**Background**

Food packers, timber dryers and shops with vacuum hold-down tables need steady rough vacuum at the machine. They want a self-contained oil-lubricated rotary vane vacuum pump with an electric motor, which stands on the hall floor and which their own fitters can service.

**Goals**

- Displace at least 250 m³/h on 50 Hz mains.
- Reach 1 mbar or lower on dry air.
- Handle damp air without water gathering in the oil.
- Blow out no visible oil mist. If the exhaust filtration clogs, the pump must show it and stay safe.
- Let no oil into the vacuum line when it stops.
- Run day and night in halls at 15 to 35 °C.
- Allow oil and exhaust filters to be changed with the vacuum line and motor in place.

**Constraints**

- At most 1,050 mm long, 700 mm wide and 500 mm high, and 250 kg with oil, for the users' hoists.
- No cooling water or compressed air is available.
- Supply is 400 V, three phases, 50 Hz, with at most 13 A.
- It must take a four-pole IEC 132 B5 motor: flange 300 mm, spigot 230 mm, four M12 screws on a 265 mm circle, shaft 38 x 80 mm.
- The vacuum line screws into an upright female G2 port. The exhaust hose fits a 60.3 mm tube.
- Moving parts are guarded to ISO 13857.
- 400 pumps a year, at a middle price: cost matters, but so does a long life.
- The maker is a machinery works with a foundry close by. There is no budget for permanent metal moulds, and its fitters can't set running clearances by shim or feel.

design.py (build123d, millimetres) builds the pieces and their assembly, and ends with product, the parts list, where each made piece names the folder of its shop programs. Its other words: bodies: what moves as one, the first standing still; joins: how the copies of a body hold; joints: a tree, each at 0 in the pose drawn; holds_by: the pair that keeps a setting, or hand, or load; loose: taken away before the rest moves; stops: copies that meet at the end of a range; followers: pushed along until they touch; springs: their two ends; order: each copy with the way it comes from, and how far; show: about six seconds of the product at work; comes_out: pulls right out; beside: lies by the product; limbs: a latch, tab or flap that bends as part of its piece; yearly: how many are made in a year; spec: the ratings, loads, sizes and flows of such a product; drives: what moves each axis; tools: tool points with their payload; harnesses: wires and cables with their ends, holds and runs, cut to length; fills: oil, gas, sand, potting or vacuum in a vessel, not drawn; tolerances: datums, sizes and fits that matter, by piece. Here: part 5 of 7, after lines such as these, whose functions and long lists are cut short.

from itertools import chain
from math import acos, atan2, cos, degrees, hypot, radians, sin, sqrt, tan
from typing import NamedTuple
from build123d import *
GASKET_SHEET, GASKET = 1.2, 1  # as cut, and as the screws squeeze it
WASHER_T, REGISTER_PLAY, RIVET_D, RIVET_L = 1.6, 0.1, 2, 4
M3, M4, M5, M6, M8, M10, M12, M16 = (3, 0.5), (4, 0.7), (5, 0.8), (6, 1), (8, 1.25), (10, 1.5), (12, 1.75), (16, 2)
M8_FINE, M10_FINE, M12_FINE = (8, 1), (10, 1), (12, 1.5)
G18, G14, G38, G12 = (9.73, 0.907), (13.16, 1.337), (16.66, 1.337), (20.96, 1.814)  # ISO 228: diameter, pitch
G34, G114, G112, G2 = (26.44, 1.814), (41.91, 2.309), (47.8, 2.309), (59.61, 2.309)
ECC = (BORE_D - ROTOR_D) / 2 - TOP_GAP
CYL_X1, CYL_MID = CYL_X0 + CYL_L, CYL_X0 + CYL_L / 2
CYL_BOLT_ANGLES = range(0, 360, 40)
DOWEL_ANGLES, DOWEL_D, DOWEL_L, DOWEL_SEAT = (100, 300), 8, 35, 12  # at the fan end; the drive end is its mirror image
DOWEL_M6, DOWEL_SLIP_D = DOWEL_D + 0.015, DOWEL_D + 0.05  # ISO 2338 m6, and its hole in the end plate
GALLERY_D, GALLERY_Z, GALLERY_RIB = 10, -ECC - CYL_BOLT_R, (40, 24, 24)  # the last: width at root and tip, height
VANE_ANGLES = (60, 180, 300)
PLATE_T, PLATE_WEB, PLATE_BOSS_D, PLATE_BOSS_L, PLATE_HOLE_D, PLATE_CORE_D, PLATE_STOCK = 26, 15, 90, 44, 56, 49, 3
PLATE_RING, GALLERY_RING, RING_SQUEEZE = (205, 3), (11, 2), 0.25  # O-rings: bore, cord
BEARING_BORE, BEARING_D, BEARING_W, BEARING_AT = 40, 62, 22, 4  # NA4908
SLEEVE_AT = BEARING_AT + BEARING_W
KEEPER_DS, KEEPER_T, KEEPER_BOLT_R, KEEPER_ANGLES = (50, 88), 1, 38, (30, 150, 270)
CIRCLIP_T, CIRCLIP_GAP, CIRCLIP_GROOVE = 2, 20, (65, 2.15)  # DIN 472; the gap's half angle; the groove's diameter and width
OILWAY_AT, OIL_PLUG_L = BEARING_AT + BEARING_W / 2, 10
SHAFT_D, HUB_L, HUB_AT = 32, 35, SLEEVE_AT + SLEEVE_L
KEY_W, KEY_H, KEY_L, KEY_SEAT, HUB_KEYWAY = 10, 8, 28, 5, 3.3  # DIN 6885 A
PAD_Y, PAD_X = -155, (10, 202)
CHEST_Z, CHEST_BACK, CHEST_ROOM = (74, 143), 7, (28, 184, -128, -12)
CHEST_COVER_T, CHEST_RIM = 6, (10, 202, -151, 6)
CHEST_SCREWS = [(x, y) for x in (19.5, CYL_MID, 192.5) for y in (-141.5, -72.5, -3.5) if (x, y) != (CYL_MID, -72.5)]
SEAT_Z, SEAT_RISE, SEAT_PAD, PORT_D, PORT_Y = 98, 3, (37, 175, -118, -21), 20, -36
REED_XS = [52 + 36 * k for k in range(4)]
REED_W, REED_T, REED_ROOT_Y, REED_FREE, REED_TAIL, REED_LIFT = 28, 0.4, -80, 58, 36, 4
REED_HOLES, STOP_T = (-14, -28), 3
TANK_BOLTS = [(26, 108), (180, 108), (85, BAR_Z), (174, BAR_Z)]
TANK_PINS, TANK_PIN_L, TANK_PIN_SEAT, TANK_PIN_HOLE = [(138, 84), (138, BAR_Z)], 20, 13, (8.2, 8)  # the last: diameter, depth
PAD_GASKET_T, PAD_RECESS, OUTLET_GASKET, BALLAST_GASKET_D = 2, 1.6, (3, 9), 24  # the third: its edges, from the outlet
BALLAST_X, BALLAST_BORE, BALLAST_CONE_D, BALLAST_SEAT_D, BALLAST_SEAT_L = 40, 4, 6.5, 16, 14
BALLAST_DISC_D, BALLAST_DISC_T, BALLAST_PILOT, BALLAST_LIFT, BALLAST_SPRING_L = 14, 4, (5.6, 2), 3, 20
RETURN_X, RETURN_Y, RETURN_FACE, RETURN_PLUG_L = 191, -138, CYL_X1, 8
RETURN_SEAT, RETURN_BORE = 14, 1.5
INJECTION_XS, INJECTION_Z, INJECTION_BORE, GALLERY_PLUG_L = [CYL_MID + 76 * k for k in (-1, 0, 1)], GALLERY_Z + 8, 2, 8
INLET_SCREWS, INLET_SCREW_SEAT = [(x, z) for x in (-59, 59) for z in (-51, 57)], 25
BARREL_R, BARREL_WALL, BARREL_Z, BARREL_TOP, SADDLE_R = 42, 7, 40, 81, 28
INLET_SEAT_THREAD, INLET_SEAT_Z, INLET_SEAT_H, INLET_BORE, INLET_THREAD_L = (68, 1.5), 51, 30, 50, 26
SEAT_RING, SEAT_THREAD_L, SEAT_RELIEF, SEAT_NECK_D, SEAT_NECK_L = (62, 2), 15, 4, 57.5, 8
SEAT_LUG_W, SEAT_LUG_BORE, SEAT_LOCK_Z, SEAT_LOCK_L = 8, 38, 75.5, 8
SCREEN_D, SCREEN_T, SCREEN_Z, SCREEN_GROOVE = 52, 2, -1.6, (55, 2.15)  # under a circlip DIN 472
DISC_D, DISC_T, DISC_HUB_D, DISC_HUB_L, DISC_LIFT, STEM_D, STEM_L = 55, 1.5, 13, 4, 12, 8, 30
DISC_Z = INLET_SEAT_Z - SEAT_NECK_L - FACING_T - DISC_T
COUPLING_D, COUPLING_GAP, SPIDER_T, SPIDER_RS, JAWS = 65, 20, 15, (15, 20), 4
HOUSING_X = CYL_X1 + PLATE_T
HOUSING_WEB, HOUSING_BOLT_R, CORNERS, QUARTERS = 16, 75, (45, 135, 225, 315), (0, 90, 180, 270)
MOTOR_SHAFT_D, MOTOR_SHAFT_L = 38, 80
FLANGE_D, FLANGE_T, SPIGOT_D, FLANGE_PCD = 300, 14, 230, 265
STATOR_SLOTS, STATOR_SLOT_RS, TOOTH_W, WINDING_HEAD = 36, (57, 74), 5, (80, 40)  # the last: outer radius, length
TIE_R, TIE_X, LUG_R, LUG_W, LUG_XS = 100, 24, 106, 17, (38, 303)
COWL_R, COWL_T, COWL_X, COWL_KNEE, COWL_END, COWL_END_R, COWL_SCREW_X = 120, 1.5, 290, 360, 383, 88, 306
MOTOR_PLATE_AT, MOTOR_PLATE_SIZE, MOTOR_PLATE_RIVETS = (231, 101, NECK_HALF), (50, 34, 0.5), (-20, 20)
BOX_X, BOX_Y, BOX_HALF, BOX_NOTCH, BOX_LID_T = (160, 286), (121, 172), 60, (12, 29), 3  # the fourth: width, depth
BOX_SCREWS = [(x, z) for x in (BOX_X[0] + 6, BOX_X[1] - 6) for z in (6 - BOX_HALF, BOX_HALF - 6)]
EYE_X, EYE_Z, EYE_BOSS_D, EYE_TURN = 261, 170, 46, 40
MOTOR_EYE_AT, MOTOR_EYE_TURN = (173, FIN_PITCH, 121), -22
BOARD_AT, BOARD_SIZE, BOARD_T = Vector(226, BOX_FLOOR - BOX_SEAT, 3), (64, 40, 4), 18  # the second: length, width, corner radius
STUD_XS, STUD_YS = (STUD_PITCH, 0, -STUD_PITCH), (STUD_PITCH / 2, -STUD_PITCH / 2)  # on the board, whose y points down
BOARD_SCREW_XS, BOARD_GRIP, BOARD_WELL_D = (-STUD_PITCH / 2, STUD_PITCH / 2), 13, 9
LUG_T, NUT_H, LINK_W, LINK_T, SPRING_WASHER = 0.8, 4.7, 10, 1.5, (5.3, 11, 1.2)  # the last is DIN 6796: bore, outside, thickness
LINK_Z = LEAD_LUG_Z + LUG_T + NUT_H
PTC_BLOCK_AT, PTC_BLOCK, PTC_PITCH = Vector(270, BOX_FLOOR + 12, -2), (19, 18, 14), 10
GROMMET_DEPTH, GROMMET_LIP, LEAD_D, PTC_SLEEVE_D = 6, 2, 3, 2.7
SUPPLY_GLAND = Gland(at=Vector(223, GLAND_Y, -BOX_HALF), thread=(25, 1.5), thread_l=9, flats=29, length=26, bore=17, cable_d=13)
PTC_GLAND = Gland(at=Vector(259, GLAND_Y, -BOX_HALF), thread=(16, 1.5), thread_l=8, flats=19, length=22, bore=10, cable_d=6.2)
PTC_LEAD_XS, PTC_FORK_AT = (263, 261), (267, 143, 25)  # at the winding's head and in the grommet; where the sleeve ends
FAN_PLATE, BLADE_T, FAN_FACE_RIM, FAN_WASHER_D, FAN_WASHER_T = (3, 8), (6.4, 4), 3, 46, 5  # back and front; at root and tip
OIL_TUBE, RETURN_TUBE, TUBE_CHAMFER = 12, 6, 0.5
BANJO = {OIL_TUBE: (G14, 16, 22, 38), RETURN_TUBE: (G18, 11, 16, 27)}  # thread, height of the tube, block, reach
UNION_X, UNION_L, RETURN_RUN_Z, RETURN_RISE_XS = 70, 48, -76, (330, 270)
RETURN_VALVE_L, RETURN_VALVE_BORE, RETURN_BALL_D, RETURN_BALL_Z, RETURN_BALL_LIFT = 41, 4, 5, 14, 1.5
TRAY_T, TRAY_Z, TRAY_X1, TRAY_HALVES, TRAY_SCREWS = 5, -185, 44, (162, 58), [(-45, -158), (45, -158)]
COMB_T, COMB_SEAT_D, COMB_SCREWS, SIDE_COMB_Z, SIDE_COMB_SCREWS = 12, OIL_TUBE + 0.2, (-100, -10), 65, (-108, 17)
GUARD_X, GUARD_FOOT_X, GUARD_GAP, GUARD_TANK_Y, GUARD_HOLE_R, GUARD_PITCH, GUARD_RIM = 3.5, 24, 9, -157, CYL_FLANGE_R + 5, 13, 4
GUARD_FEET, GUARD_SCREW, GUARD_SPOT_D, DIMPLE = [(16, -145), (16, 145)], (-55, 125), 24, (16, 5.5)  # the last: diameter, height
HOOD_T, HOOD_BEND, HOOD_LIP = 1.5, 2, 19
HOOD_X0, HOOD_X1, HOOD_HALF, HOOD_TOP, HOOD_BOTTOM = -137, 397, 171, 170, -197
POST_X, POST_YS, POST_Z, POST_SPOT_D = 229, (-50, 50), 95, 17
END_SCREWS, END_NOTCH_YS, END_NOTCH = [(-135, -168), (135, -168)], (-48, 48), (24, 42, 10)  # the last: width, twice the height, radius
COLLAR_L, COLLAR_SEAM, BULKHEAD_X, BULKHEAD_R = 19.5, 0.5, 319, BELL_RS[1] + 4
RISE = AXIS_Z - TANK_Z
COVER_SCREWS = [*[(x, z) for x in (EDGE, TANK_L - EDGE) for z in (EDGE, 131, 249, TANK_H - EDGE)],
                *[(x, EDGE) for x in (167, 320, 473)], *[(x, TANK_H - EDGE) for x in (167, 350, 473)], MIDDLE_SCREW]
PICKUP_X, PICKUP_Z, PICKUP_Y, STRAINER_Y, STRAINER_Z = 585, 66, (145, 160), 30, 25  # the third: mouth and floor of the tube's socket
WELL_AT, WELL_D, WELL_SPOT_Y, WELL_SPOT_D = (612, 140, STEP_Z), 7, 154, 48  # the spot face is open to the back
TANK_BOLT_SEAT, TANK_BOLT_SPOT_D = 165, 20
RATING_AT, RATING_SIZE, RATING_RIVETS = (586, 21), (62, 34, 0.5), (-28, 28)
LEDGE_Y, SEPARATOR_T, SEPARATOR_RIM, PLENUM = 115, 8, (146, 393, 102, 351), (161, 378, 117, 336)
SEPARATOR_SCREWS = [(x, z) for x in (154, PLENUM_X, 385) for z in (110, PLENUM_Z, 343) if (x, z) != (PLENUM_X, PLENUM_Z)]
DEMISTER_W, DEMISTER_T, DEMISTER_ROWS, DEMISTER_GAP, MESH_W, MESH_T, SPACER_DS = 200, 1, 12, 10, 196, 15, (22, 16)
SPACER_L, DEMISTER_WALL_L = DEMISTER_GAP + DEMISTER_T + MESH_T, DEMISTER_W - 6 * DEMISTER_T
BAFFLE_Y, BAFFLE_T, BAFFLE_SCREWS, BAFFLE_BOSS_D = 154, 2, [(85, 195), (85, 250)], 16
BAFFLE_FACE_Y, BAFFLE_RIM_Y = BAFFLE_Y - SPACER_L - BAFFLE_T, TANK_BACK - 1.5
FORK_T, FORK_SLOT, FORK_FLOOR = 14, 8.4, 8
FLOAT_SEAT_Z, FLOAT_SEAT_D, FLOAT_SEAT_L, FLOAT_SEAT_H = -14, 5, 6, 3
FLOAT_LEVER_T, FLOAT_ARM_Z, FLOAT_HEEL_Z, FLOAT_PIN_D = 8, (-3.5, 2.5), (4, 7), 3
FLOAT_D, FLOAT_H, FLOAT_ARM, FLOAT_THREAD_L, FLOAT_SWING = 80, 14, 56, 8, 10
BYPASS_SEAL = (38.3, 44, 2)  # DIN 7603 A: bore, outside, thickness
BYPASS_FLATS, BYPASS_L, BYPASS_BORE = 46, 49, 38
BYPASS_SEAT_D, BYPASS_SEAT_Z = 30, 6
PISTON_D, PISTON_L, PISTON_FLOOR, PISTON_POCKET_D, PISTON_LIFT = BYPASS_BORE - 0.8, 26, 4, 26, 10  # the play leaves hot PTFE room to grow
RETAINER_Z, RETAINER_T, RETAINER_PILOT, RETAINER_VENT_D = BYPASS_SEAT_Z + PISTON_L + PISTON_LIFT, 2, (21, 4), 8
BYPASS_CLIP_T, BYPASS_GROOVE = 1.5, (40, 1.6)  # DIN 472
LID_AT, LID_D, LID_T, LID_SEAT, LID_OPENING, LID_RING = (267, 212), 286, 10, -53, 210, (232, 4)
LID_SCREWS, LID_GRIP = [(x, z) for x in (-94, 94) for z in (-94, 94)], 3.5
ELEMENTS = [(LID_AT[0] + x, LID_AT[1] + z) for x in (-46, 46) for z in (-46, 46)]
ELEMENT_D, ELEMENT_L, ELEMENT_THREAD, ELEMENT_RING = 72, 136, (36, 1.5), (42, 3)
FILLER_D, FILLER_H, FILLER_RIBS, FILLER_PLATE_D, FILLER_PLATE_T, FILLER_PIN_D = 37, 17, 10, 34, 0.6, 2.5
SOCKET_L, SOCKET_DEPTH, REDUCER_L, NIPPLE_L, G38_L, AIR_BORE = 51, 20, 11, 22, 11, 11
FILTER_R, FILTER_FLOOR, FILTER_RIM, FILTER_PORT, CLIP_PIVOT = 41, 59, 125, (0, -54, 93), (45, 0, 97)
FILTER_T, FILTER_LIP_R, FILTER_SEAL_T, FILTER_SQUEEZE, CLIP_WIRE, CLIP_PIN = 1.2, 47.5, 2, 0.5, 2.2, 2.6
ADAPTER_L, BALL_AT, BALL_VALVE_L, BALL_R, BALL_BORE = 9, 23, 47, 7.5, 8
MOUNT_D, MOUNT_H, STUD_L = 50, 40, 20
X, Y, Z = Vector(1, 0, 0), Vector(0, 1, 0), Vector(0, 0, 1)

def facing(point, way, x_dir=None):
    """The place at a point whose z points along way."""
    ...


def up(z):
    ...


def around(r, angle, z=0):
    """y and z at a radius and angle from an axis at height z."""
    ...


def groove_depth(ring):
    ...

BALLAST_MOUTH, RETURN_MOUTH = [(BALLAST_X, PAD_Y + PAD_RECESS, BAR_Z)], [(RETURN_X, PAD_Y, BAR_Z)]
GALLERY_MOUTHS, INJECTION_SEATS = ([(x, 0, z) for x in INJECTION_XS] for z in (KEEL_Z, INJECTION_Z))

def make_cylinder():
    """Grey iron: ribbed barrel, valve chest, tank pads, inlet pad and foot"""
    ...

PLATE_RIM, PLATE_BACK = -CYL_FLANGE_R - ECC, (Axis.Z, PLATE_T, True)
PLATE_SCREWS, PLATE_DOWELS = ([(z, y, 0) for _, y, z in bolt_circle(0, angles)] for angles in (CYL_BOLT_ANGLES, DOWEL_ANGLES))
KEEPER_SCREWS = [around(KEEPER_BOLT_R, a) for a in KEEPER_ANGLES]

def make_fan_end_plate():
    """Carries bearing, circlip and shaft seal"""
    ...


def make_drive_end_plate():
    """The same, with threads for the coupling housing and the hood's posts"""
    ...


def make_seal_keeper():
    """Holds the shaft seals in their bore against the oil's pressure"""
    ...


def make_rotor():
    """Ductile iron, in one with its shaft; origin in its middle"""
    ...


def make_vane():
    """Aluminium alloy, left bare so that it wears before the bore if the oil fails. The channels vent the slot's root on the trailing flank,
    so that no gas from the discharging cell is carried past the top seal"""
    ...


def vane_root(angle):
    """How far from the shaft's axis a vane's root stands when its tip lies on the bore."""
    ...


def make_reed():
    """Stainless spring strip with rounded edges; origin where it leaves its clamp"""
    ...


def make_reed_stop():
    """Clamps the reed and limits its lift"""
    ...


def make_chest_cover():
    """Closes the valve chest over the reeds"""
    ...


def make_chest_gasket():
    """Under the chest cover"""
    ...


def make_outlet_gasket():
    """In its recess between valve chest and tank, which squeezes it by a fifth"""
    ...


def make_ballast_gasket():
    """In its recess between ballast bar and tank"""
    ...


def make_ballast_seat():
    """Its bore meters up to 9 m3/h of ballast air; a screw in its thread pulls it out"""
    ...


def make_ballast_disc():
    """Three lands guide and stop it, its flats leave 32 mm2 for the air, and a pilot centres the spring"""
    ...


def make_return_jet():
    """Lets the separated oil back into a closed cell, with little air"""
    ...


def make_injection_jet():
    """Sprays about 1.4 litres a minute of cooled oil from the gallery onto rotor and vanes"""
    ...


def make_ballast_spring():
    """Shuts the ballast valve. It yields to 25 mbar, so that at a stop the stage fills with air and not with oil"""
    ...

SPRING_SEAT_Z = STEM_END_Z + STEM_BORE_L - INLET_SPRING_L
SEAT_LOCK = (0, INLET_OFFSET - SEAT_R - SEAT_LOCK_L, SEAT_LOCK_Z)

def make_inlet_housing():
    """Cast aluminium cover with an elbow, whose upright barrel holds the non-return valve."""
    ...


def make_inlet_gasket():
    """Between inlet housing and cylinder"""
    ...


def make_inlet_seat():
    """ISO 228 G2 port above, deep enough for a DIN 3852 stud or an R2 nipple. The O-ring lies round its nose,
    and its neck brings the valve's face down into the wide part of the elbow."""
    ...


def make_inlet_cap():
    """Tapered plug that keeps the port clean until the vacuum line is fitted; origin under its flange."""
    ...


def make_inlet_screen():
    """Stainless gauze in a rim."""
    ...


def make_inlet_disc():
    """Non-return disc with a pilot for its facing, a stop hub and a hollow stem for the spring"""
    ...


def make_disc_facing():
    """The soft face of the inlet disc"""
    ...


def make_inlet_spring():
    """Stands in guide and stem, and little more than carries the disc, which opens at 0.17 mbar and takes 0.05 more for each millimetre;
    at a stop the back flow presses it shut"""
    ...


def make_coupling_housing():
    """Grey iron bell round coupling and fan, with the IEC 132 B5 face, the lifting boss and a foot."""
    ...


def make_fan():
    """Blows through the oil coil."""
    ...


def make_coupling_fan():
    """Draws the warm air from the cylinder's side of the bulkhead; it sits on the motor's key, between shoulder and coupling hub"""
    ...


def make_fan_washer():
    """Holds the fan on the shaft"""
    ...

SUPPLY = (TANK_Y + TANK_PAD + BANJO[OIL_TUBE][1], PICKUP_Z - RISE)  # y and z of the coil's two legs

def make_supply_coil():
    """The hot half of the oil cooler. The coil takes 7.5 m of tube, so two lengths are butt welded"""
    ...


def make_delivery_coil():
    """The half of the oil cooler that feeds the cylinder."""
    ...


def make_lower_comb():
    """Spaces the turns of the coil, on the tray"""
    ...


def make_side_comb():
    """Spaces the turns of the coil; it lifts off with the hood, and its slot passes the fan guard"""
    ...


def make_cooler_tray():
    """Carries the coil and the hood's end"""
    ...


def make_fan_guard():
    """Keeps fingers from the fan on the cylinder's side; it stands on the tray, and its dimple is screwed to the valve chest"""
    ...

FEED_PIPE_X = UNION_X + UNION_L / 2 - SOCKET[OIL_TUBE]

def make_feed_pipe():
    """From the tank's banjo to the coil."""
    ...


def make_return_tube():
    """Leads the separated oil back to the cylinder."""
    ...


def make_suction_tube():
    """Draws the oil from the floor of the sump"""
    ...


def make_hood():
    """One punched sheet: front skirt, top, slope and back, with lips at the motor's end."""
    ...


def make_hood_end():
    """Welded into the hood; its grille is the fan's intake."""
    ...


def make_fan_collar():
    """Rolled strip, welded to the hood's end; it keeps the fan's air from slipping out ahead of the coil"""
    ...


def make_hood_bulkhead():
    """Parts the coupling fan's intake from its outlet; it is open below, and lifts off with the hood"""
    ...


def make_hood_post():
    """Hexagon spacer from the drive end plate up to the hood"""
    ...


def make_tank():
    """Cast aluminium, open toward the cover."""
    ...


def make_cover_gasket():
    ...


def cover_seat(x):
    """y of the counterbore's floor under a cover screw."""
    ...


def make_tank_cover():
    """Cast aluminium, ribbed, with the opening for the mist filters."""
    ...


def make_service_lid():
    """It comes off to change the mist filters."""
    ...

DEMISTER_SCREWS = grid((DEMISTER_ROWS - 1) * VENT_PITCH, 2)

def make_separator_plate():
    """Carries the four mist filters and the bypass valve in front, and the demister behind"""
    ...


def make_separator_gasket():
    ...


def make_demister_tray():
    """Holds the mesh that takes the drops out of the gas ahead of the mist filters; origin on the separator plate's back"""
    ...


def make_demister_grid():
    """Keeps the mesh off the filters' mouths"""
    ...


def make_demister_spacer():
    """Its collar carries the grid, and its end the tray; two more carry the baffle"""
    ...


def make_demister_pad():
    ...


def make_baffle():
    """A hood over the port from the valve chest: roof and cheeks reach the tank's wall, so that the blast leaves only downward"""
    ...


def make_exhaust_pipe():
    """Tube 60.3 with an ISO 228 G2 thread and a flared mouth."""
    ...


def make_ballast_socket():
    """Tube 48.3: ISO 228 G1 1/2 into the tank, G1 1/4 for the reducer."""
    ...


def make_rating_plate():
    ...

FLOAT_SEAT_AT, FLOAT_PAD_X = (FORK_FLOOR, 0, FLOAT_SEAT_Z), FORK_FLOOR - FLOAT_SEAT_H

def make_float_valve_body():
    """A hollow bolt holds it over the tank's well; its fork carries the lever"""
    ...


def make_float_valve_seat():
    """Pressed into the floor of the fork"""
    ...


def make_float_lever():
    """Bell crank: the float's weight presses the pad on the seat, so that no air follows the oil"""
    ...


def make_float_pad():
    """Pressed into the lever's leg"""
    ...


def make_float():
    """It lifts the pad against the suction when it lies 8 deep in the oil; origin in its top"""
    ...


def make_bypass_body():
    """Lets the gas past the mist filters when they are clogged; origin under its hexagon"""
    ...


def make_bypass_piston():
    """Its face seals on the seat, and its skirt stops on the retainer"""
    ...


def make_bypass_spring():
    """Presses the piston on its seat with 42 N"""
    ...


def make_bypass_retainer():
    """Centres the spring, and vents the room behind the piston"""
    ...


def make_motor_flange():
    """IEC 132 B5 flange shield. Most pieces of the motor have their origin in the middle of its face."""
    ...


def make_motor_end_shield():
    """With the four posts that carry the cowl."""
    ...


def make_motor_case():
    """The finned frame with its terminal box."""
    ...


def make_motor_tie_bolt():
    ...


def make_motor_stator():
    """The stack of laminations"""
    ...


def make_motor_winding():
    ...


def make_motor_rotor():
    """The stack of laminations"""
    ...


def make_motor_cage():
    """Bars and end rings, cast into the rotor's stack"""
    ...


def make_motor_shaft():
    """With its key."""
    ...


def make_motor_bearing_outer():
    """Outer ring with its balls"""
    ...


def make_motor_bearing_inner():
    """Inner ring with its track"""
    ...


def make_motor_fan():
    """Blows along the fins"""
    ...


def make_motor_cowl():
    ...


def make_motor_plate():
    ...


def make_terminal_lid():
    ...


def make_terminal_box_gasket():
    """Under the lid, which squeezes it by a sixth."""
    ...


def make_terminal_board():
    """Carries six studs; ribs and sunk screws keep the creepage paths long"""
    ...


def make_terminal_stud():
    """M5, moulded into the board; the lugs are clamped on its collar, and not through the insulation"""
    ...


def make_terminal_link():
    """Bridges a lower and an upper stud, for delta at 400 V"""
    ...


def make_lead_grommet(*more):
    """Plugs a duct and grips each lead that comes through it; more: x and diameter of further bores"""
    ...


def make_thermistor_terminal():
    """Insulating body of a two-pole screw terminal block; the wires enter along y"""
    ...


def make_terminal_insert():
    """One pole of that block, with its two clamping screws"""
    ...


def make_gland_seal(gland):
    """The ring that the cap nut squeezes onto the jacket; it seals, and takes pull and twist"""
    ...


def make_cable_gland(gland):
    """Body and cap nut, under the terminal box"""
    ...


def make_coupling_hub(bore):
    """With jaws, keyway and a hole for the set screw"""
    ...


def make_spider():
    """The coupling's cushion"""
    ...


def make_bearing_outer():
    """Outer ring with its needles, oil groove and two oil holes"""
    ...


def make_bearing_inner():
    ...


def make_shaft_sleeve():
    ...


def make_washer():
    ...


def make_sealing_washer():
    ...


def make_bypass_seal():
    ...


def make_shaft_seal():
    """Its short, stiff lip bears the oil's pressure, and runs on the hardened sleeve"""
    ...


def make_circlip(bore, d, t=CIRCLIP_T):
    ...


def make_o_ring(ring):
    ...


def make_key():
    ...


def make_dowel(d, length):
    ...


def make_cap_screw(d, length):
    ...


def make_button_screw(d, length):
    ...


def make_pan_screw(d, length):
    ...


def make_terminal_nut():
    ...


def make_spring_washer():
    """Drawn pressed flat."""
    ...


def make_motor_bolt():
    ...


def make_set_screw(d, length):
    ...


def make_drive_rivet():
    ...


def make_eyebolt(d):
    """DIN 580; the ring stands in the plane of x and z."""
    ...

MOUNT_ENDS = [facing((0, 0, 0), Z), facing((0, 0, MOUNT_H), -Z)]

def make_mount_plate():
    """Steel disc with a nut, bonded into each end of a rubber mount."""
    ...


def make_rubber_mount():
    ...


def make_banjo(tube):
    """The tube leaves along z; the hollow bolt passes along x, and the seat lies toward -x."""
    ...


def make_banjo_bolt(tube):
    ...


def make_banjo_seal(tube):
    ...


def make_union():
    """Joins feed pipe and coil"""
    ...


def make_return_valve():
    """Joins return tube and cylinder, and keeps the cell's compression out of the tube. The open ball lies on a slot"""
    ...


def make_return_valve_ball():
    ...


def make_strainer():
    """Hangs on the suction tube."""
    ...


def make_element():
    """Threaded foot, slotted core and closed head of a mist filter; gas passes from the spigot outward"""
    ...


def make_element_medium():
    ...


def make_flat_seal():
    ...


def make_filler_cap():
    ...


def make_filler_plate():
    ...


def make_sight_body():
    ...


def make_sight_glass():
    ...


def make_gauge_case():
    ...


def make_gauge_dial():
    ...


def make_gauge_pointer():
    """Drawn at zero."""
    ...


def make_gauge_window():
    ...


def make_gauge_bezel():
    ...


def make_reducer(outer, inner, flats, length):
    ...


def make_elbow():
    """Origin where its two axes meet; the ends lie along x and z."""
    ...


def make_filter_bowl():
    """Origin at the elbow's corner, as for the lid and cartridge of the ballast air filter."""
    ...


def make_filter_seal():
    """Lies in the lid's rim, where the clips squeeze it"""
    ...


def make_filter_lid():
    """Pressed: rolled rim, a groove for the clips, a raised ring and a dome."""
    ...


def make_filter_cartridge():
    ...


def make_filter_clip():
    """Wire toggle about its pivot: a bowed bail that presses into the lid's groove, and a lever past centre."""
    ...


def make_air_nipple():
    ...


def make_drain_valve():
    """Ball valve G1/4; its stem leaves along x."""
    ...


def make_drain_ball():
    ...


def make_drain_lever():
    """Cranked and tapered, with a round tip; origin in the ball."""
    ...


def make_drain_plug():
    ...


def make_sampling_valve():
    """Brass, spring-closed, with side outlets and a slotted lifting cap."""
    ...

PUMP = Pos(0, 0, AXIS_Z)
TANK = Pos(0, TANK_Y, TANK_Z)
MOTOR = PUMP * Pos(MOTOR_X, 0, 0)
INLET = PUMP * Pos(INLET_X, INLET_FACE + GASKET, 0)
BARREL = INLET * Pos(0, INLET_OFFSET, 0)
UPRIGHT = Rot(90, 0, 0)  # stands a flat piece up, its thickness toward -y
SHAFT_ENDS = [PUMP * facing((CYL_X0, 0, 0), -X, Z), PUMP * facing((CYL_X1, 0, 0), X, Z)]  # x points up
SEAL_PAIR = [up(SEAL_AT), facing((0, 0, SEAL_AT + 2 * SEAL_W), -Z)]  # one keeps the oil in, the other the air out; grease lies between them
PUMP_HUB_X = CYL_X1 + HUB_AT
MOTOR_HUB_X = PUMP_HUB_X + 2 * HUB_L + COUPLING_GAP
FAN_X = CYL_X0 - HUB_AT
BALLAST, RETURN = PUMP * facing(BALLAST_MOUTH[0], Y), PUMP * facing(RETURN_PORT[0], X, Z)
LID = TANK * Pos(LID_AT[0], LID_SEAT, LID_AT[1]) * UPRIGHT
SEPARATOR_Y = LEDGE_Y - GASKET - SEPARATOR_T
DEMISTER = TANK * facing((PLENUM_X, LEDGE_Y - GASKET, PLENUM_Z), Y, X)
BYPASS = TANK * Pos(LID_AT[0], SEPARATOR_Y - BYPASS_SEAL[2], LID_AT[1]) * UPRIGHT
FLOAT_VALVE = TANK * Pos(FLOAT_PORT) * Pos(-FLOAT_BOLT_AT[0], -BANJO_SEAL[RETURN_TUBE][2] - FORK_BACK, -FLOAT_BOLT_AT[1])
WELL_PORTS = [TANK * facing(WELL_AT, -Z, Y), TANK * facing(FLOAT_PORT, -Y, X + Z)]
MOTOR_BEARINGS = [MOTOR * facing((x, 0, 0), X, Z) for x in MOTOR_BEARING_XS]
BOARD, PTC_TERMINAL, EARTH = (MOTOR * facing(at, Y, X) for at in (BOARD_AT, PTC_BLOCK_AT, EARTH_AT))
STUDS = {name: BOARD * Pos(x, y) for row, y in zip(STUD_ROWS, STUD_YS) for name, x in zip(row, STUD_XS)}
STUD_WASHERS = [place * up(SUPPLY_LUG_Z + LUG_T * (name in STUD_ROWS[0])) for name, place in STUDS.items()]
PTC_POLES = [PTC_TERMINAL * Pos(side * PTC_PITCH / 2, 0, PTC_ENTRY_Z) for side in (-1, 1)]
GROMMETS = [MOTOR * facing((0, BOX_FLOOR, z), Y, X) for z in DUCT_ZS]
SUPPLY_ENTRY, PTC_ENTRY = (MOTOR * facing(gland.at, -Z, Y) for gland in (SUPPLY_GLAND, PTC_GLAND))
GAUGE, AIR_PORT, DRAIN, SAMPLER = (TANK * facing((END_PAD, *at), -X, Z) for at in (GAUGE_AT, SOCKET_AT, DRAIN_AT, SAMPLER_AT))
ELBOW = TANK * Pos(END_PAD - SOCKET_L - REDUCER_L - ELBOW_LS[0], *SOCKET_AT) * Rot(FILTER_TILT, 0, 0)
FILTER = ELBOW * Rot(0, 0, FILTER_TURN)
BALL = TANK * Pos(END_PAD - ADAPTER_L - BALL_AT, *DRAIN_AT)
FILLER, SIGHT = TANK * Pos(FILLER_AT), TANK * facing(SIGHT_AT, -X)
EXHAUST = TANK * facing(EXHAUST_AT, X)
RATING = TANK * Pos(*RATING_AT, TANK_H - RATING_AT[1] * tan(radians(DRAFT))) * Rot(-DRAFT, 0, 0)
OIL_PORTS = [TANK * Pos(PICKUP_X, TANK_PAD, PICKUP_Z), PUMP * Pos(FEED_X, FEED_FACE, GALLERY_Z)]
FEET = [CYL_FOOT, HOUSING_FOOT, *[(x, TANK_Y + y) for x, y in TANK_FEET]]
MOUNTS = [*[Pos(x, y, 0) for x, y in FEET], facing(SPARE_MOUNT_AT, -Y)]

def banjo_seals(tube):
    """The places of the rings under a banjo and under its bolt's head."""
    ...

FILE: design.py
if __name__ == "__main__":
    vane, reed, reed_stop, key, post = make_vane(), make_reed(), make_reed_stop(), make_key(), make_hood_post()
    outer_ring, inner_ring, seal_sleeve = make_bearing_outer(), make_bearing_inner(), make_shaft_sleeve()
    shaft_seal, circlip, dowel = make_shaft_seal(), make_circlip(BEARING_D - 7, CIRCLIP_GROOVE[0]), make_dowel(DOWEL_M6, DOWEL_L)
    injection_jet, oil_plug, gallery_plug = make_injection_jet(), make_set_screw(M12_FINE[0], OIL_PLUG_L), make_set_screw(M10_FINE[0], GALLERY_PLUG_L)
    plate_ring, gallery_ring, element_ring = make_o_ring(PLATE_RING), make_o_ring(GALLERY_RING), make_o_ring(ELEMENT_RING)
    keeper, keeper_screw, tank_pin = make_seal_keeper(), make_button_screw(4, 8), make_dowel(DOWEL_M6, TANK_PIN_L)
    m6x10, m6x12, m6x16, m6x20, m6x35, m6x40 = (make_cap_screw(6, length) for length in (10, 12, 16, 20, 35, 40))
    m8x40, m8x70, m10x30 = make_cap_screw(8, 40), make_cap_screw(8, 70), make_cap_screw(10, 30)
    m6x8, button, long_button = make_cap_screw(6, 8), make_button_screw(6, 12), make_button_screw(6, 16)
    pan, board_screw, motor_bolt, rivet = make_pan_screw(5, 12), make_pan_screw(4, 20), make_motor_bolt(), make_drive_rivet()
    set_screw, stud, washer, bonded_seal = make_set_screw(8, 10), make_set_screw(10, STUD_L), make_washer(), make_sealing_washer()
    element, medium, spacer, mount, mount_plate = make_element(), make_element_medium(), make_demister_spacer(), make_rubber_mount(), make_mount_plate()
    clip, flat_seal, banjo, banjo_bolt = make_filter_clip(), make_flat_seal(), make_banjo(OIL_TUBE), make_banjo_bolt(OIL_TUBE)
    feed_seal, return_seal, link = make_banjo_seal(OIL_TUBE), make_banjo_seal(RETURN_TUBE), make_terminal_link()
    return_bolt, tie_bolt = make_banjo_bolt(RETURN_TUBE), make_motor_tie_bolt()
    terminal_stud, terminal_nut, spring_washer, insert = make_terminal_stud(), make_terminal_nut(), make_spring_washer(), make_terminal_insert()
    motor_outer_ring, motor_inner_ring = make_motor_bearing_outer(), make_motor_bearing_inner()

    assembly = Compound(children=[
        PUMP * make_cylinder(),  # Cylinder-1
        SHAFT_ENDS[0] * make_fan_end_plate(),  # Fan end plate-1
        SHAFT_ENDS[1] * make_drive_end_plate(),  # Drive end plate-1
        PUMP * Pos(CYL_MID, 0, 0) * make_rotor(),  # Rotor-1
        *[PUMP * Rot(-a, 0, 0) * Pos(CYL_MID, 0, vane_root(a)) * vane for a in VANE_ANGLES],  # Vane
        *[end * up(BEARING_AT) * outer_ring for end in SHAFT_ENDS],  # Bearing outer ring
        *[end * up(BEARING_AT) * inner_ring for end in SHAFT_ENDS],  # Bearing inner ring
        *[end * up(SLEEVE_AT) * circlip for end in SHAFT_ENDS],  # Circlip
        *[end * up(SLEEVE_AT) * seal_sleeve for end in SHAFT_ENDS],  # Shaft sleeve
        *[end * place * shaft_seal for end in SHAFT_ENDS for place in SEAL_PAIR],  # Shaft seal
        *[end * up(PLATE_BOSS_L) * keeper for end in SHAFT_ENDS],  # Seal keeper
        *[end * Pos(*at, PLATE_BOSS_L + KEEPER_T) * keeper_screw for end in SHAFT_ENDS for at in KEEPER_SCREWS],  # Thread locked keeper screw
        *[end * Pos(-ECC, 0, groove_depth(PLATE_RING) / 2) * plate_ring for end in SHAFT_ENDS],  # Plate O-ring
        *[end * Pos(GALLERY_Z, 0, groove_depth(GALLERY_RING) / 2) * gallery_ring for end in SHAFT_ENDS],  # Gallery O-ring
        *[end * facing((PLATE_RIM, 0, OILWAY_AT), -X) * oil_plug for end in SHAFT_ENDS],  # Oilway plug
        *[end * Pos(at) * up(-DOWEL_SEAT) * dowel for end in SHAFT_ENDS for at in PLATE_DOWELS],  # Dowel
        *[end * Pos(at) * up(PLATE_T) * m8x40 for end in SHAFT_ENDS for at in PLATE_SCREWS],  # End plate screw
        *[PUMP * Pos(x, REED_ROOT_Y, SEAT_Z) * reed for x in REED_XS],  # Reed
        *[PUMP * Pos(x, REED_ROOT_Y, SEAT_Z + REED_T) * reed_stop for x in REED_XS],  # Reed stop
        *[PUMP * Pos(x, REED_ROOT_Y + y, SEAT_Z + REED_T + STOP_T) * m6x12 for x in REED_XS for y in REED_HOLES],  # Thread locked reed screw
        PUMP * up(CHEST_Z[1]) * make_chest_gasket(),  # Chest gasket-1
        PUMP * up(CHEST_Z[1] + GASKET) * make_chest_cover(),  # Chest cover-1
        *[PUMP * Pos(x, y, CHEST_Z[1] + GASKET + CHEST_COVER_T) * m6x16 for x, y in CHEST_SCREWS],  # Chest screw
        BALLAST * make_ballast_seat(),  # Ballast seat-1
        BALLAST * up(BALLAST_SEAT_L) * make_ballast_disc(),  # Ballast disc-1
        BALLAST * up(BALLAST_SEAT_L + BALLAST_DISC_T) * make_ballast_spring(),  # Ballast spring-1
        RETURN * up(-RETURN_SEAT) * make_return_jet(),  # Return jet-1
        PUMP * facing(RETURN_MOUTH[0], -Y) * up(-1) * make_set_screw(M8_FINE[0], RETURN_PLUG_L),  # Return duct plug-1
        *[PUMP * facing(seat, -Z, X) * injection_jet for seat in INJECTION_SEATS],  # Injection jet
        *[PUMP * facing(mouth, -Z) * gallery_plug for mouth in GALLERY_MOUTHS],  # Gallery plug

        INLET * UPRIGHT * make_inlet_gasket(),  # Inlet gasket-1
        INLET * make_inlet_housing(),  # Inlet housing-1
        *[INLET * facing((x, INLET_SCREW_SEAT, z), Y) * m8x40 for x, z in INLET_SCREWS],  # Inlet screw
        BARREL * up(INLET_SEAT_Z) * make_inlet_seat(),  # Inlet seat-1
        INLET * facing(SEAT_LOCK, -Y) * make_set_screw(M6[0], SEAT_LOCK_L),  # Thread locked seat set screw-1
        BARREL * up(INLET_SEAT_Z + groove_depth(SEAT_RING) / 2) * make_o_ring(SEAT_RING),  # Seat O-ring-1
        BARREL * up(INLET_SEAT_Z + SCREEN_Z) * make_inlet_screen(),  # Inlet screen-1
        BARREL * up(INLET_SEAT_Z + SCREEN_Z + SCREEN_T) * make_circlip(SCREEN_D - 5, SCREEN_GROOVE[0]),  # Screen circlip-1
        BARREL * up(DISC_Z) * make_inlet_disc(),  # Inlet disc-1
        BARREL * up(DISC_Z + DISC_T) * make_disc_facing(),  # Disc facing-1
        BARREL * up(SPRING_SEAT_Z) * make_inlet_spring(),  # Inlet spring-1
        BARREL * up(BARREL_TOP) * make_inlet_cap(),  # Inlet cap-1

        *[PUMP * Pos(x, 0, SHAFT_D / 2 - KEY_SEAT) * key for x in (FAN_X - HUB_L / 2, PUMP_HUB_X + HUB_L / 2)],  # Key
        PUMP * Pos(PUMP_HUB_X, 0, 0) * make_coupling_hub(SHAFT_D),  # Pump hub-1
        PUMP * Pos(PUMP_HUB_X + HUB_L + (COUPLING_GAP - SPIDER_T) / 2, 0, 0) * make_spider(),  # Coupling spider-1
        PUMP * Pos(MOTOR_HUB_X, 0, 0) * Rot(0, 0, 180) * make_coupling_hub(MOTOR_SHAFT_D),  # Motor hub-1
        *[PUMP * Pos(x, 0, d / 2 + KEY_H - KEY_SEAT + 10) * set_screw
          for x, d in ((PUMP_HUB_X + HUB_L / 2, SHAFT_D), (MOTOR_HUB_X - HUB_L / 2, MOTOR_SHAFT_D))],  # Thread locked hub set screw
        MOTOR * Rot(0, 0, 180) * make_coupling_fan(),  # Coupling fan-1
        PUMP * make_coupling_housing(),  # Coupling housing-1
        *[PUMP * facing((HOUSING_X + HOUSING_WEB, *around(HOUSING_BOLT_R, a)), X) * m10x30 for a in CORNERS],  # Housing screw
        PUMP * Pos(EYE_X, 0, EYE_Z) * Rot(0, 0, EYE_TURN) * make_eyebolt(16),  # Eyebolt-1
        MOTOR * make_motor_case(),  # Motor case-1
        MOTOR * make_motor_flange(),  # Motor flange-1
        MOTOR * make_motor_end_shield(),  # Motor end shield-1
        *[MOTOR * facing((LUG_XS[1], *around(TIE_R, a)), X) * tie_bolt for a in QUARTERS],  # Motor tie bolt
        MOTOR * make_motor_stator(),  # Motor stator-1
        MOTOR * make_motor_winding(),  # Motor winding-1
        MOTOR * make_motor_shaft(),  # Motor shaft-1
        MOTOR * make_motor_rotor(),  # Motor rotor-1
        MOTOR * make_motor_cage(),  # Motor cage-1
        *[place * motor_outer_ring for place in MOTOR_BEARINGS],  # Motor bearing outer ring
        *[place * motor_inner_ring for place in MOTOR_BEARINGS],  # Motor bearing inner ring
        MOTOR * make_motor_fan(),  # Motor fan-1
        MOTOR * make_motor_cowl(),  # Motor cowl-1
        MOTOR * Pos(MOTOR_PLATE_AT) * make_motor_plate(),  # Motor rating plate-1
        *[MOTOR * facing((COWL_SCREW_X, *around(COWL_R, a)), (0, *around(1, a))) * pan for a in CORNERS],  # Cowl screw
        MOTOR * facing((0, BOX_Y[1], 0), Y, X) * make_terminal_lid(),  # Terminal box lid-1
        *[MOTOR * facing((x, BOX_Y[1] + BOX_LID_T, z), Y) * pan for x, z in BOX_SCREWS],  # Terminal box screw
        MOTOR * Pos(0, BOX_Y[1], 0) * UPRIGHT * make_terminal_box_gasket(),  # Terminal box gasket-1
        BOARD * make_terminal_board(),  # Terminal board-1
        *[BOARD * Pos(x, 0, BOARD_GRIP) * board_screw for x in BOARD_SCREW_XS],  # Terminal board screw
        *[place * up(BOARD_T) * terminal_stud for place in STUDS.values()],  # Terminal stud
        *[place * up(LINK_Z - NUT_H) * terminal_nut for place in STUDS.values()],  # Terminal nut
        *[BOARD * Pos(x, 0, LINK_Z) * link for x in STUD_XS],  # Terminal link
        *[place * spring_washer for place in STUD_WASHERS],  # Terminal spring washer
        *[place * up(SPRING_WASHER[2]) * terminal_nut for place in STUD_WASHERS],  # Terminal nut

        GROMMETS[0] * make_lead_grommet(),  # Lower lead grommet-1
        GROMMETS[1] * make_lead_grommet((PTC_LEAD_XS[1], PTC_SLEEVE_D)),  # Upper lead grommet-1
        PTC_TERMINAL * make_thermistor_terminal(),  # Thermistor terminal block-1
        *[place * insert for place in PTC_POLES],  # Terminal insert
        PTC_TERMINAL * up(PTC_BLOCK[2]) * make_pan_screw(3, 20),  # Terminal block screw-1
        EARTH * up(LUG_T) * spring_washer,  # Earth spring washer-1
        EARTH * up(LUG_T + SPRING_WASHER[2]) * pan,  # Earth screw-1
        SUPPLY_ENTRY * make_cable_gland(SUPPLY_GLAND),  # Cable gland-1
        SUPPLY_ENTRY * make_gland_seal(SUPPLY_GLAND),  # Cable gland seal-1
        PTC_ENTRY * make_cable_gland(PTC_GLAND),  # Signal cable gland-1
        PTC_ENTRY * make_gland_seal(PTC_GLAND),  # Signal cable gland seal-1
        MOTOR * Pos(MOTOR_EYE_AT) * Rot(0, 0, MOTOR_EYE_TURN) * make_eyebolt(8),  # Motor eyebolt-1
        *[MOTOR * facing((FLANGE_T, *around(FLANGE_PCD / 2, a)), X, Y) * motor_bolt for a in CORNERS],  # Motor bolt

        PUMP * Pos(FAN_X, 0, 0) * Rot(0, 0, 180) * make_fan(),  # Fan-1
        SHAFT_ENDS[0] * up(HUB_AT + HUB_L) * make_fan_washer(),  # Fan washer-1
        SHAFT_ENDS[0] * up(HUB_AT + HUB_L + FAN_WASHER_T) * m10x30,  # Thread locked fan screw-1
        PUMP * make_supply_coil(),  # Supply coil-1
        PUMP * make_delivery_coil(),  # Delivery coil-1
        PUMP * make_cooler_tray(),  # Cooler tray-1
        *[PUMP * facing((TRAY_X1 - TRAY_T, y, z), -X) * m6x16 for y, z in TRAY_SCREWS],  # Thread locked tray screw
        PUMP * make_lower_comb(),  # Lower comb-1
        PUMP * make_fan_guard(),  # Fan guard-1
        PUMP * facing((GUARD_X + DIMPLE[1], *GUARD_SCREW), -X) * m6x10,  # Thread locked guard screw-1
        *[PUMP * Pos(x, y, TRAY_Z + TRAY_T + HOOD_T) * m6x8 for x, y in GUARD_FEET],  # Thread locked guard foot screw
        *[PUMP * facing((x, 0, TRAY_Z), -Z) * m6x20 for x in COMB_SCREWS],  # Comb screw
        PUMP * make_side_comb(),  # Side comb-1
        *[port * facing((0, BANJO[OIL_TUBE][1], 0), -X, Y) * banjo for port in OIL_PORTS],  # Feed banjo
        *[port * facing((0, 0, 0), Y, X) * banjo_bolt for port in OIL_PORTS],  # Feed banjo bolt
        *[port * facing((0, 0, 0), Y) * place * feed_seal for port in OIL_PORTS for place in banjo_seals(OIL_TUBE)],  # Feed sealing washer
        PUMP * facing((UNION_X, *SUPPLY), X, Z) * make_union(),  # Tube union-1
        PUMP * facing((FEED_PIPE_X, *SUPPLY), X) * make_feed_pipe(),  # Feed pipe-1
        PUMP * make_return_tube(),  # Return tube-1
        RETURN * make_return_valve(),  # Return valve-1
        RETURN * up(RETURN_BALL_Z) * make_return_valve_ball(),  # Return valve ball-1
        TANK * Pos(WELL_AT) * facing((0, 0, -BANJO[RETURN_TUBE][1]), Y, -Z) * make_banjo(RETURN_TUBE),  # Return banjo-1
        *[port * return_bolt for port in WELL_PORTS],  # Return banjo bolt
        *[port * place * return_seal for port in WELL_PORTS for place in banjo_seals(RETURN_TUBE)],  # Return sealing washer

        PUMP * make_hood(),  # Hood-1
        PUMP * facing((HOOD_X0, 0, 0), X, Y) * make_hood_end(),  # Hood end-1
        PUMP * facing((HOOD_X0 + HOOD_T, 0, 0), X, Y) * make_fan_collar(),  # Fan collar-1
        PUMP * facing((BULKHEAD_X, 0, 0), X, Y) * make_hood_bulkhead(),  # Hood bulkhead-1
        *[PUMP * Pos(POST_X, y, POST_Z) * post for y in POST_YS],  # Hood post
        *[PUMP * Pos(POST_X, y, HOOD_TOP) * washer for y in POST_YS],  # Hood washer
        *[PUMP * Pos(POST_X, y, HOOD_TOP + WASHER_T) * button for y in POST_YS],  # Hood screw
        *[PUMP * facing((HOOD_X0, y, z), -X) * button for y, z in END_SCREWS],  # Hood screw
        *[PUMP * facing((x, HOOD_HALF, SIDE_COMB_Z), Y) * long_button for x in SIDE_COMB_SCREWS],  # Side comb screw

        PUMP * Pos(0, PAD_Y + PAD_RECESS, 0) * UPRIGHT * make_outlet_gasket(),  # Outlet gasket-1
        BALLAST * up(-PAD_GASKET_T) * make_ballast_gasket(),  # Ballast gasket-1
        *[PUMP * facing((x, PAD_Y + TANK_PIN_SEAT, z), -Y) * tank_pin for x, z in TANK_PINS],  # Tank dowel
        TANK * make_tank(),  # Tank-1
        *[TANK * facing((x, TANK_BOLT_SEAT, z + RISE), -Y) * bonded_seal for x, z in TANK_BOLTS],  # Sealing washer
        *[TANK * facing((x, TANK_BOLT_SEAT - WASHER_T, z + RISE), -Y) * m10x30 for x, z in TANK_BOLTS],  # Thread locked tank screw
        *[TANK * facing((x, BAFFLE_Y - SPACER_L, z), Y) * spacer for x, z in BAFFLE_SCREWS],  # Baffle spacer
        TANK * make_baffle(),  # Baffle-1
        *[TANK * facing((x, BAFFLE_FACE_Y, z), -Y) * m6x40 for x, z in BAFFLE_SCREWS],  # Thread locked baffle screw
        TANK * Pos(PICKUP_X, 0, PICKUP_Z) * make_suction_tube(),  # Suction tube-1
        TANK * Pos(PICKUP_X, STRAINER_Y, STRAINER_Z) * make_strainer(),  # Oil strainer-1
        TANK * Pos(0, LEDGE_Y, 0) * UPRIGHT * make_separator_gasket(),  # Separator gasket-1
        TANK * Pos(0, LEDGE_Y - GASKET, 0) * UPRIGHT * make_separator_plate(),  # Separator plate-1
        *[TANK * facing((x, SEPARATOR_Y, z), -Y) * m6x20 for x, z in SEPARATOR_SCREWS],  # Thread locked separator screw
        *[DEMISTER * Pos(at) * spacer for at in DEMISTER_SCREWS],  # Demister spacer
        DEMISTER * up(DEMISTER_GAP) * make_demister_grid(),  # Demister grid-1
        DEMISTER * up(DEMISTER_GAP + DEMISTER_T) * make_demister_pad(),  # Demister pad-1
        DEMISTER * make_demister_tray(),  # Demister tray-1
        *[DEMISTER * Pos(*at, SPACER_L + DEMISTER_T) * m6x35 for at in DEMISTER_SCREWS],  # Thread locked demister screw
        *[TANK * facing((x, SEPARATOR_Y, z), -Y) * element for x, z in ELEMENTS],  # Mist filter
        *[TANK * facing((x, SEPARATOR_Y, z), -Y) * medium for x, z in ELEMENTS],  # Mist filter medium
        *[TANK * facing((x, SEPARATOR_Y - groove_depth(ELEMENT_RING) / 2, z), -Y) * element_ring for x, z in ELEMENTS],  # Mist filter O-ring
        BYPASS * up(-BYPASS_SEAL[2]) * make_bypass_seal(),  # Bypass sealing washer-1
        BYPASS * make_bypass_body(),  # Bypass body-1
        BYPASS * up(BYPASS_SEAT_Z) * make_bypass_piston(),  # Bypass piston-1
        BYPASS * up(BYPASS_SEAT_Z + PISTON_FLOOR) * make_bypass_spring(),  # Bypass spring-1
        BYPASS * up(RETAINER_Z) * make_bypass_retainer(),  # Bypass retainer-1
        BYPASS * up(RETAINER_Z + RETAINER_T) * make_circlip(BYPASS_BORE - 5, BYPASS_GROOVE[0], BYPASS_CLIP_T),  # Bypass circlip-1
        FLOAT_VALVE * make_float_valve_body(),  # Float valve body-1
        FLOAT_VALVE * facing(FLOAT_SEAT_AT, -X) * make_float_valve_seat(),  # Float valve seat-1
        FLOAT_VALVE * facing((0, -FORK_T / 2, 0), Y) * make_dowel(FLOAT_PIN_D, FORK_T),  # Float pin-1
        FLOAT_VALVE * make_float_lever(),  # Float lever-1
        FLOAT_VALVE * facing((FLOAT_PAD_X, 0, FLOAT_SEAT_Z), -X) * make_float_pad(),  # Float pad-1
        FLOAT_VALVE * Pos(-FLOAT_ARM, 0, FLOAT_ARM_Z[0]) * make_float(),  # Float-1
        FLOAT_VALVE * Pos(-FLOAT_ARM, 0, FLOAT_ARM_Z[1]) * make_cap_screw(4, 12),  # Thread locked float screw-1
        TANK * UPRIGHT * make_cover_gasket(),  # Cover gasket-1
        TANK * make_tank_cover(),  # Tank cover-1
        *[TANK * facing((x, cover_seat(x), z), -Y) * m8x70 for x, z in COVER_SCREWS],  # Cover screw
        LID * make_service_lid(),  # Service lid-1
        LID * up(groove_depth(LID_RING) / 2) * make_o_ring(LID_RING),  # Lid O-ring-1
        *[LID * Pos(x, y, LID_GRIP) * m6x16 for x, y in LID_SCREWS],  # Lid screw
        EXHAUST * make_exhaust_pipe(),  # Exhaust pipe-1
        FILLER * make_filler_cap(),  # Filler cap-1
        FILLER * up(FILLER_H - FILLER_PLATE_T) * make_filler_plate(),  # Filler cap plate-1
        FILLER * flat_seal,  # Filler seal-1
        SIGHT * make_sight_body(),  # Sight glass body-1
        SIGHT * make_sight_glass(),  # Sight glass-1
        SIGHT * flat_seal,  # Sight glass seal-1
        RATING * make_rating_plate(),  # Rating plate-1
        *[RATING * Pos(x, 0, RATING_SIZE[2]) * rivet for x in RATING_RIVETS],  # Drive rivet
        *[MOTOR * Pos(MOTOR_PLATE_AT) * Pos(x, 0, MOTOR_PLATE_SIZE[2]) * rivet for x in MOTOR_PLATE_RIVETS],  # Drive rivet

        GAUGE * make_gauge_case(),  # Gauge case-1
        GAUGE * make_gauge_dial(),  # Gauge dial-1
        GAUGE * make_gauge_pointer(),  # Gauge pointer-1
        GAUGE * make_gauge_window(),  # Gauge window-1
        GAUGE * make_gauge_bezel(),  # Gauge bezel-1
        AIR_PORT * make_ballast_socket(),  # Ballast socket-1
        AIR_PORT * up(SOCKET_L) * Rot(0, 0, 40) * make_reducer(G114, G38, 50, REDUCER_L),  # Ballast reducer-1
        ELBOW * make_elbow(),  # Ballast elbow-1
        FILTER * make_filter_bowl(),  # Air filter bowl-1
        FILTER * make_filter_cartridge(),  # Air filter cartridge-1
        FILTER * up(FILTER_RIM - FILTER_SEAL_T - FILTER_SQUEEZE / 2) * make_filter_seal(),  # Air filter seal-1
        FILTER * make_filter_lid(),  # Air filter lid-1
        *[FILTER * Rot(0, 0, a) * Pos(CLIP_PIVOT) * clip for a in (0, 180)],  # Air filter clip
        FILTER * facing(FILTER_PORT, -Y, X) * make_air_nipple(),  # Air nipple-1
        DRAIN * make_reducer(G12, G14, 27, ADAPTER_L),  # Drain reducer-1
        DRAIN * up(ADAPTER_L) * make_drain_valve(),  # Drain valve-1
        BALL * make_drain_ball(),  # Drain ball-1
        BALL * make_drain_lever(),  # Drain lever-1
        DRAIN * up(ADAPTER_L + BALL_VALVE_L) * make_drain_plug(),  # Drain plug-1
        SAMPLER * make_sampling_valve(),  # Sampling valve-1

        *[place * mount for place in MOUNTS],  # Rubber mount
        *[place * end * mount_plate for place in MOUNTS for end in MOUNT_ENDS],  # Mount plate
        *[Pos(x, y, MOUNT_H + STUD_L / 2) * stud for x, y in FEET],  # Mount stud
    ])


# ---------------------------------------------------------------- product

GREY, BLACK, ZINC = "#a3a6af paint", "#24252a paint", "zinc steel"
IRON, CAST_ALLOY, ALLOY, STEEL, BAR_STEEL = "cast iron", "aluminium A356", "aluminium 6061-T6", "mild steel S235", "free-cutting steel 11SMnPb30"
MOTOR_NAME = "three-phase cage motor IEC 132S B5, 400 V 5.5 kW 1460 rpm IP55, with PTC thermal protector and earth terminal"
GLAND_NAME = "cable gland M25 x 1.5 with strain relief, IP68, for cables of 9 to 17"
PTC_GLAND_NAME = "cable gland M16 x 1.5 with strain relief, IP68, for cables of 4.5 to 10"
COUPLING_NAME = "jaw coupling size 28, 160 N m"
BEARING_NAME = "needle roller bearing NA4908, 40 x 62 x 22"
GAUGE_NAME = "pressure gauge 50, 0 to 1 bar, G1/4 back entry"
FILTER_NAME = "air filter canister G3/8 with paper cartridge and two toggle clips"
MOUNT_NAME = "rubber mount 50 x 40 with steel plates, M10 female at both ends"
ELEMENT_NAME = "glass fibre oil mist filter cartridge 72 x 136, M36 x 1.5"
FILLER_NAME = "ribbed oil filler plug G3/4 with flat seal"
SIGHT_NAME = "oil sight glass G3/4 with flat seal"
VALVE_NAME = "ball valve G1/4 with PTFE seats and lever"
RETURN_VALVE_NAME = "non-return valve, cutting ring ISO 8434-1 6L to stud G1/8, opening at 0.1 bar"


def point(place):
    return [round(v, 3) for v in place.position]


def copies(name, last, first=1):
    return [f"{name}-{k}" for k in range(first, last + 1)]


def thread(male, size, start, end):
    """A thread between two points, or two heights on the piece's z axis."""
    start, end = ([0, 0, p] if isinstance(p, (int, float)) else list(p) for p in (start, end))
    return {"male": male, "d": size[0], "pitch": size[1], "from": start, "to": end}


def threads(*sets):
    return [thread(False, (like.d, like.pitch), p, Vector(p) + like.way * like.depth) for like in sets if like.pitch for p in like.points]


def pin_holes(zone, *sets):
    """The tolerances of the pin holes among these."""
    return [{"at": list(Vector(p) + like.way * like.depth / 2), "size": "H7", "position": zone} for like in sets if like.is_fit for p in like.points]


def made(material, finish, *names, **more):
    return {name: {"folder": name.lower().replace(" ", "_"), "material": material, "finish": finish, **more} for name in names}


def bought(what, material, finish, grams, *threads, **more):
    return {"bought": what, "material": material, "finish": finish, "grams": grams, **({"threads": list(threads)} if threads else {}), **more}


def standard(what, *names, **more):
    return {name: {"bought": what, **more} for name in names}


def o_ring(ring):
    return {"bought": f"ORING {ring[0]}x{ring[1]}", "material": "rubber FKM"}


def put(way, travel, *names):
    return {"put": list(names), "from": list(way), "travel": travel}


def stack(way, travel, *names):
    """One step for each copy, or list of copies, all from the same side."""
    return [put(way, travel, *([name] if isinstance(name, str) else name)) for name in names]


def group(name, first, *steps):
    return {"group": name, "steps": [{"put": first}, *steps]}


def plate_steps(k, plate, out):
    """An end plate is fitted out on the bench, slid onto its dowels, whose places give the rotor's gap, and bolted."""
    screws, small = len(CYL_BOLT_ANGLES), len(KEEPER_SCREWS)
    return [group(plate, [f"{plate}-1"], put(-Z, 20, f"Oilway plug-{k}"),
                  *stack(out, 50, f"Bearing outer ring-{k}", f"Circlip-{k}", *copies("Shaft seal", 2 * k, 2 * k - 1), f"Seal keeper-{k}",
                         copies("Thread locked keeper screw", small * k, small * (k - 1) + 1)),
                  put(-out, 10, f"Plate O-ring-{k}", f"Gallery O-ring-{k}")),
            put(out, 60, *copies("Dowel", 2 * k, 2 * k - 1)), put(out, 100, f"@{plate}"),
            put(out, 50, *copies("End plate screw", screws * k, screws * (k - 1) + 1))]


def on_motor(*at):
    return point(MOTOR * Pos(*at))


def winding_end(x, z):
    """Where a lead, brazed on and laced down before the winding is impregnated, leaves its head."""
    return {"on": "Motor winding-1", "by": "lead", "at": on_motor(x, sqrt(WINDING_HEAD[0] ** 2 - z ** 2), z), "out": list(Y)}
